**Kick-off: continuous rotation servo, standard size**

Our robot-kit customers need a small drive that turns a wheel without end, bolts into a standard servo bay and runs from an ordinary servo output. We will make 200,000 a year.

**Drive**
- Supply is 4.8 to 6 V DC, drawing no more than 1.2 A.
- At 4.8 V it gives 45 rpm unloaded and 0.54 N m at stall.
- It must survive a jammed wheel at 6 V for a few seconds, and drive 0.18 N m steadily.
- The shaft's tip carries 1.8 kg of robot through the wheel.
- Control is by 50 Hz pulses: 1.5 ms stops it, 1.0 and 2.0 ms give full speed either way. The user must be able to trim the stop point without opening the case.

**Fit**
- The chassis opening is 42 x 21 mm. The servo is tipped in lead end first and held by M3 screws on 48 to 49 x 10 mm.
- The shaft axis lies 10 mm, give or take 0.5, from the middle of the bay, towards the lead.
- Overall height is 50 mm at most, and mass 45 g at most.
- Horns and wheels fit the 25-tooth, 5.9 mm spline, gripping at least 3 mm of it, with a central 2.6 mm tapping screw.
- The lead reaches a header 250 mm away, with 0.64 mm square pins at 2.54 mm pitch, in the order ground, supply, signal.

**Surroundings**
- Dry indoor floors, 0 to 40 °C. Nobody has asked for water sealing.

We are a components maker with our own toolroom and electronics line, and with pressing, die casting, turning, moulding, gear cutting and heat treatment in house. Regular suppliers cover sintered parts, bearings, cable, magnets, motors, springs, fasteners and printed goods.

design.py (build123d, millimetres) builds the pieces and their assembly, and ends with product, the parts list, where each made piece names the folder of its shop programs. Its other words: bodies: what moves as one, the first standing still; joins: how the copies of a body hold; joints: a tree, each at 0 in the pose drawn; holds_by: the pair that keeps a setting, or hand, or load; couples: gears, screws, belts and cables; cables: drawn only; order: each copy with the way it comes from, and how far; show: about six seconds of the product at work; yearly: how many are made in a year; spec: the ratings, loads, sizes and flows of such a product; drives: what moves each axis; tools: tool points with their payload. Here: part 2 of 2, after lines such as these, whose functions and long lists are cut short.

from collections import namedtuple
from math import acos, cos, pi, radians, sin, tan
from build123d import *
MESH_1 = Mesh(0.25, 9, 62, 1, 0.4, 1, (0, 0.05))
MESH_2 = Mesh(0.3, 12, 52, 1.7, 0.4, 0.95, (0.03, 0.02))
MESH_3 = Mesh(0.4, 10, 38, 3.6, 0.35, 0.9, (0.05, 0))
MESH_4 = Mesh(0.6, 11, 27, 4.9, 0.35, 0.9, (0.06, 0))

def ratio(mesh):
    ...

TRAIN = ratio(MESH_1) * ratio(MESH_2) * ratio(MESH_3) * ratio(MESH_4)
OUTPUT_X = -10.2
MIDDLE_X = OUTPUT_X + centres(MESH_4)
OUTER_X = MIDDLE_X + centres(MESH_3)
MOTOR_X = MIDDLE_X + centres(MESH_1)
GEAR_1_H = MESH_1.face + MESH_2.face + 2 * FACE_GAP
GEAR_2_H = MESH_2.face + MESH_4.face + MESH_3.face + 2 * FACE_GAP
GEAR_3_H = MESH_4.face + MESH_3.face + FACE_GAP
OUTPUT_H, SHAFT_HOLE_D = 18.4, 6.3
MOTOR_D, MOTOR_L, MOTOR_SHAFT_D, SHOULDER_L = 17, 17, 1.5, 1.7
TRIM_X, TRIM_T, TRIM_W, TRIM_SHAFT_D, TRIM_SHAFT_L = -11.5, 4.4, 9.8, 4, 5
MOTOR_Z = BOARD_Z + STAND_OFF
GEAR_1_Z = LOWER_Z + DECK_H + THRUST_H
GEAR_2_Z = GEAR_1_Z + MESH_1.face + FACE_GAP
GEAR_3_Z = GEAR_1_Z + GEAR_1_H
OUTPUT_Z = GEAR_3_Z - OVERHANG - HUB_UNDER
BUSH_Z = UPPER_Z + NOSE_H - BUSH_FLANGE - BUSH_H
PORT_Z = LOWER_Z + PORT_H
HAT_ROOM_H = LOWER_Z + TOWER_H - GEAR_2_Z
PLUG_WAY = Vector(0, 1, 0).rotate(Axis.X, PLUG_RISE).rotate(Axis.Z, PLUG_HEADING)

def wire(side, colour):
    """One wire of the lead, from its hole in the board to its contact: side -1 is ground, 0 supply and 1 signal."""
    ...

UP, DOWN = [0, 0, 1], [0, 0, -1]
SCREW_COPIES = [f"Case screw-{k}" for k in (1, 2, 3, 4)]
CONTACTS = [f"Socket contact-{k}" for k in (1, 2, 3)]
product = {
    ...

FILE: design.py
    "joints": [
        {"name": "output", "type": "hinge", "on": "case", "moves": "output", "at": [OUTPUT_X, 0, BUSH_Z], "axis": UP},
        {"name": "third gear", "type": "hinge", "on": "case", "moves": "third gear", "at": [MIDDLE_X, 0, GEAR_3_Z + GEAR_3_H / 2], "axis": UP},
        {"name": "second gear", "type": "hinge", "on": "case", "moves": "second gear", "at": [OUTER_X, 0, GEAR_2_Z + (HAT_ROOM_H + GEAR_2_H) / 2], "axis": UP},
        {"name": "first gear", "type": "hinge", "on": "case", "moves": "first gear", "at": [MIDDLE_X, 0, GEAR_1_Z + GEAR_1_H / 2], "axis": UP},
        {"name": "rotor", "type": "hinge", "on": "case", "moves": "rotor", "at": [MOTOR_X, 0, MOTOR_Z + MOTOR_L], "axis": UP},
        {"name": "trim", "type": "hinge", "on": "case", "moves": "trimmer", "at": [TRIM_X, 0, PORT_Z], "axis": [1, 0, 0], "range": [-110, 110], "holds_by": ["Trimmer shaft-1", "Trimmer-1"]},  # by its wiper's friction
    ],
    "couples": [
        {"follows": "third gear", "drive": "output", "ratio": -ratio(MESH_4), "between": ["Third gear-1", "Output gear-1"]},
        {"follows": "second gear", "drive": "third gear", "ratio": -ratio(MESH_3), "between": ["Second gear-1", "Third gear-1"]},
        {"follows": "first gear", "drive": "second gear", "ratio": -ratio(MESH_2), "between": ["First gear-1", "Second gear-1"]},
        {"follows": "rotor", "drive": "first gear", "ratio": -ratio(MESH_1), "between": ["Motor pinion-1", "First gear-1"]},
    ],
    # At 4.8 V: 3.35 mN m, less 6% for lead, bridge and current sensing, x 278 x 0.9 for each greased mesh is 0.57 N m at stall, and 13500 rpm / 278 is 48.6 rpm before the train's drag.
    # It is rated at 0.54 N m and 45 rpm.
    "drives": [{"joint": "output", "by": ["Motor-1", "Motor rotor-1"], "rated": 0.18, "peak": 0.54, "speed": 270, "brake": False}],
    "tools": [{"on": "Output gear-1", "at": [OUTPUT_X, 0, OUTPUT_Z + OUTPUT_H], "payload_kg": 1.8}],
    # Supply: 4.8 to 6 V from the host, under 1.2 A even at stall, over the red (+) and black (0 V) wires of 28 AWG; the host fuses it, and cuts it to stop the drive.
    # Signal: 1.0 to 2.0 ms pulses at 50 Hz over the white wire to the controller U1; 1.5 ms or no pulse stops the motor.
    # Motor: on the MOSFET bridge Q1 to Q4 (4 A), by its two tags soldered into the board. A comparator on a 0.1 ohm resistor opens the bridge at 1.0 A, give or take 10%. Between pulses and at neutral it coasts; there is no brake and no encoder.
    # Trimmer: on U1's own 2.5 V rail, 0.4 mA, by its three legs; its wiper goes to U1's feedback input.
    # The wires are one ribbon, soldered into the board's holes and crimped into the contacts; their bare ends aren't drawn
    "cables": [wire(-1, "black plastic"), wire(0, "#d8362c plastic"), wire(1, "white plastic")],
    "order": [
        {"put": ["Middle case-1"]},
        {"put": ["Long pin-1", "Short pin-1"], "from": UP, "travel": 15},  # pressed down to the floors of their sockets
        {"group": "motor", "steps": [{"put": ["Motor-1", "Motor rotor-1"]}, {"put": ["Motor pinion-1"], "from": UP, "travel": 6}]},
        {"put": ["@motor"], "from": DOWN, "travel": 28},  # pressed up to its seat, with the tags across the case
        {"group": "board", "steps": [{"put": ["Control board-1"]}, {"put": ["Trimmer-1", "Trimmer shaft-1"], "from": UP, "travel": 25}]},
        {"put": ["@board"], "from": DOWN, "travel": 28},  # laid on the ribs and soldered to the tags, which then hold it
        # Each gear's bore and teeth get silicone grease, and it is turned a little as it drops into mesh
        {"put": ["First gear-1"], "from": UP, "travel": 20},
        {"put": ["Second gear-1"], "from": UP, "travel": 20},
        {"put": ["Output gear-1"], "from": UP, "travel": 15},
        {"put": ["Third gear-1"], "from": UP, "travel": 20},
        {"group": "lid", "steps": [{"put": ["Top case-1"]}, {"put": ["Output bush-1"], "from": DOWN, "travel": 15}]},
        {"put": ["@lid"], "from": UP, "travel": 22},  # led by the shaft, then the tongues, then the pins
        {"put": ["Grommet-1"], "from": DOWN, "travel": 8},  # threaded on the lead, it comes in with the board
        {"put": ["Bottom cover-1"], "from": DOWN, "travel": 10},
        {"put": SCREW_COPIES, "from": DOWN, "travel": 35},
        {"put": ["Label-1"], "from": UP, "travel": 10},
        {"group": "plug", "steps": [{"put": ["Socket housing-1"]}, {"put": CONTACTS, "from": list(-PLUG_WAY), "travel": 16}]},
        {"put": ["@plug"], "from": [-1, 0, 0], "travel": 15},  # it hangs on the lead, which is bought ready crimped
    ],
    "show": [
        {"move": {"output": 540}, "seconds": 2, "steady": True},
        {"move": {"output": -180}, "seconds": 2.7, "steady": True},
        {"move": {"output": 0}, "seconds": 1.5, "steady": True},
    ],
    "spec": {
        "grams": 38, "size": [None, None, 44], "volts": 4.8, "watts": 4.8,
        "loads": [{"joint": "output", "newton_metres": 0.54}],
        "work": [{"drive": "rotor", "by": "motor", "out": "output", "travel": 360 / TRAIN, "newtons": 540, "rated": 3.35}],
    },
}
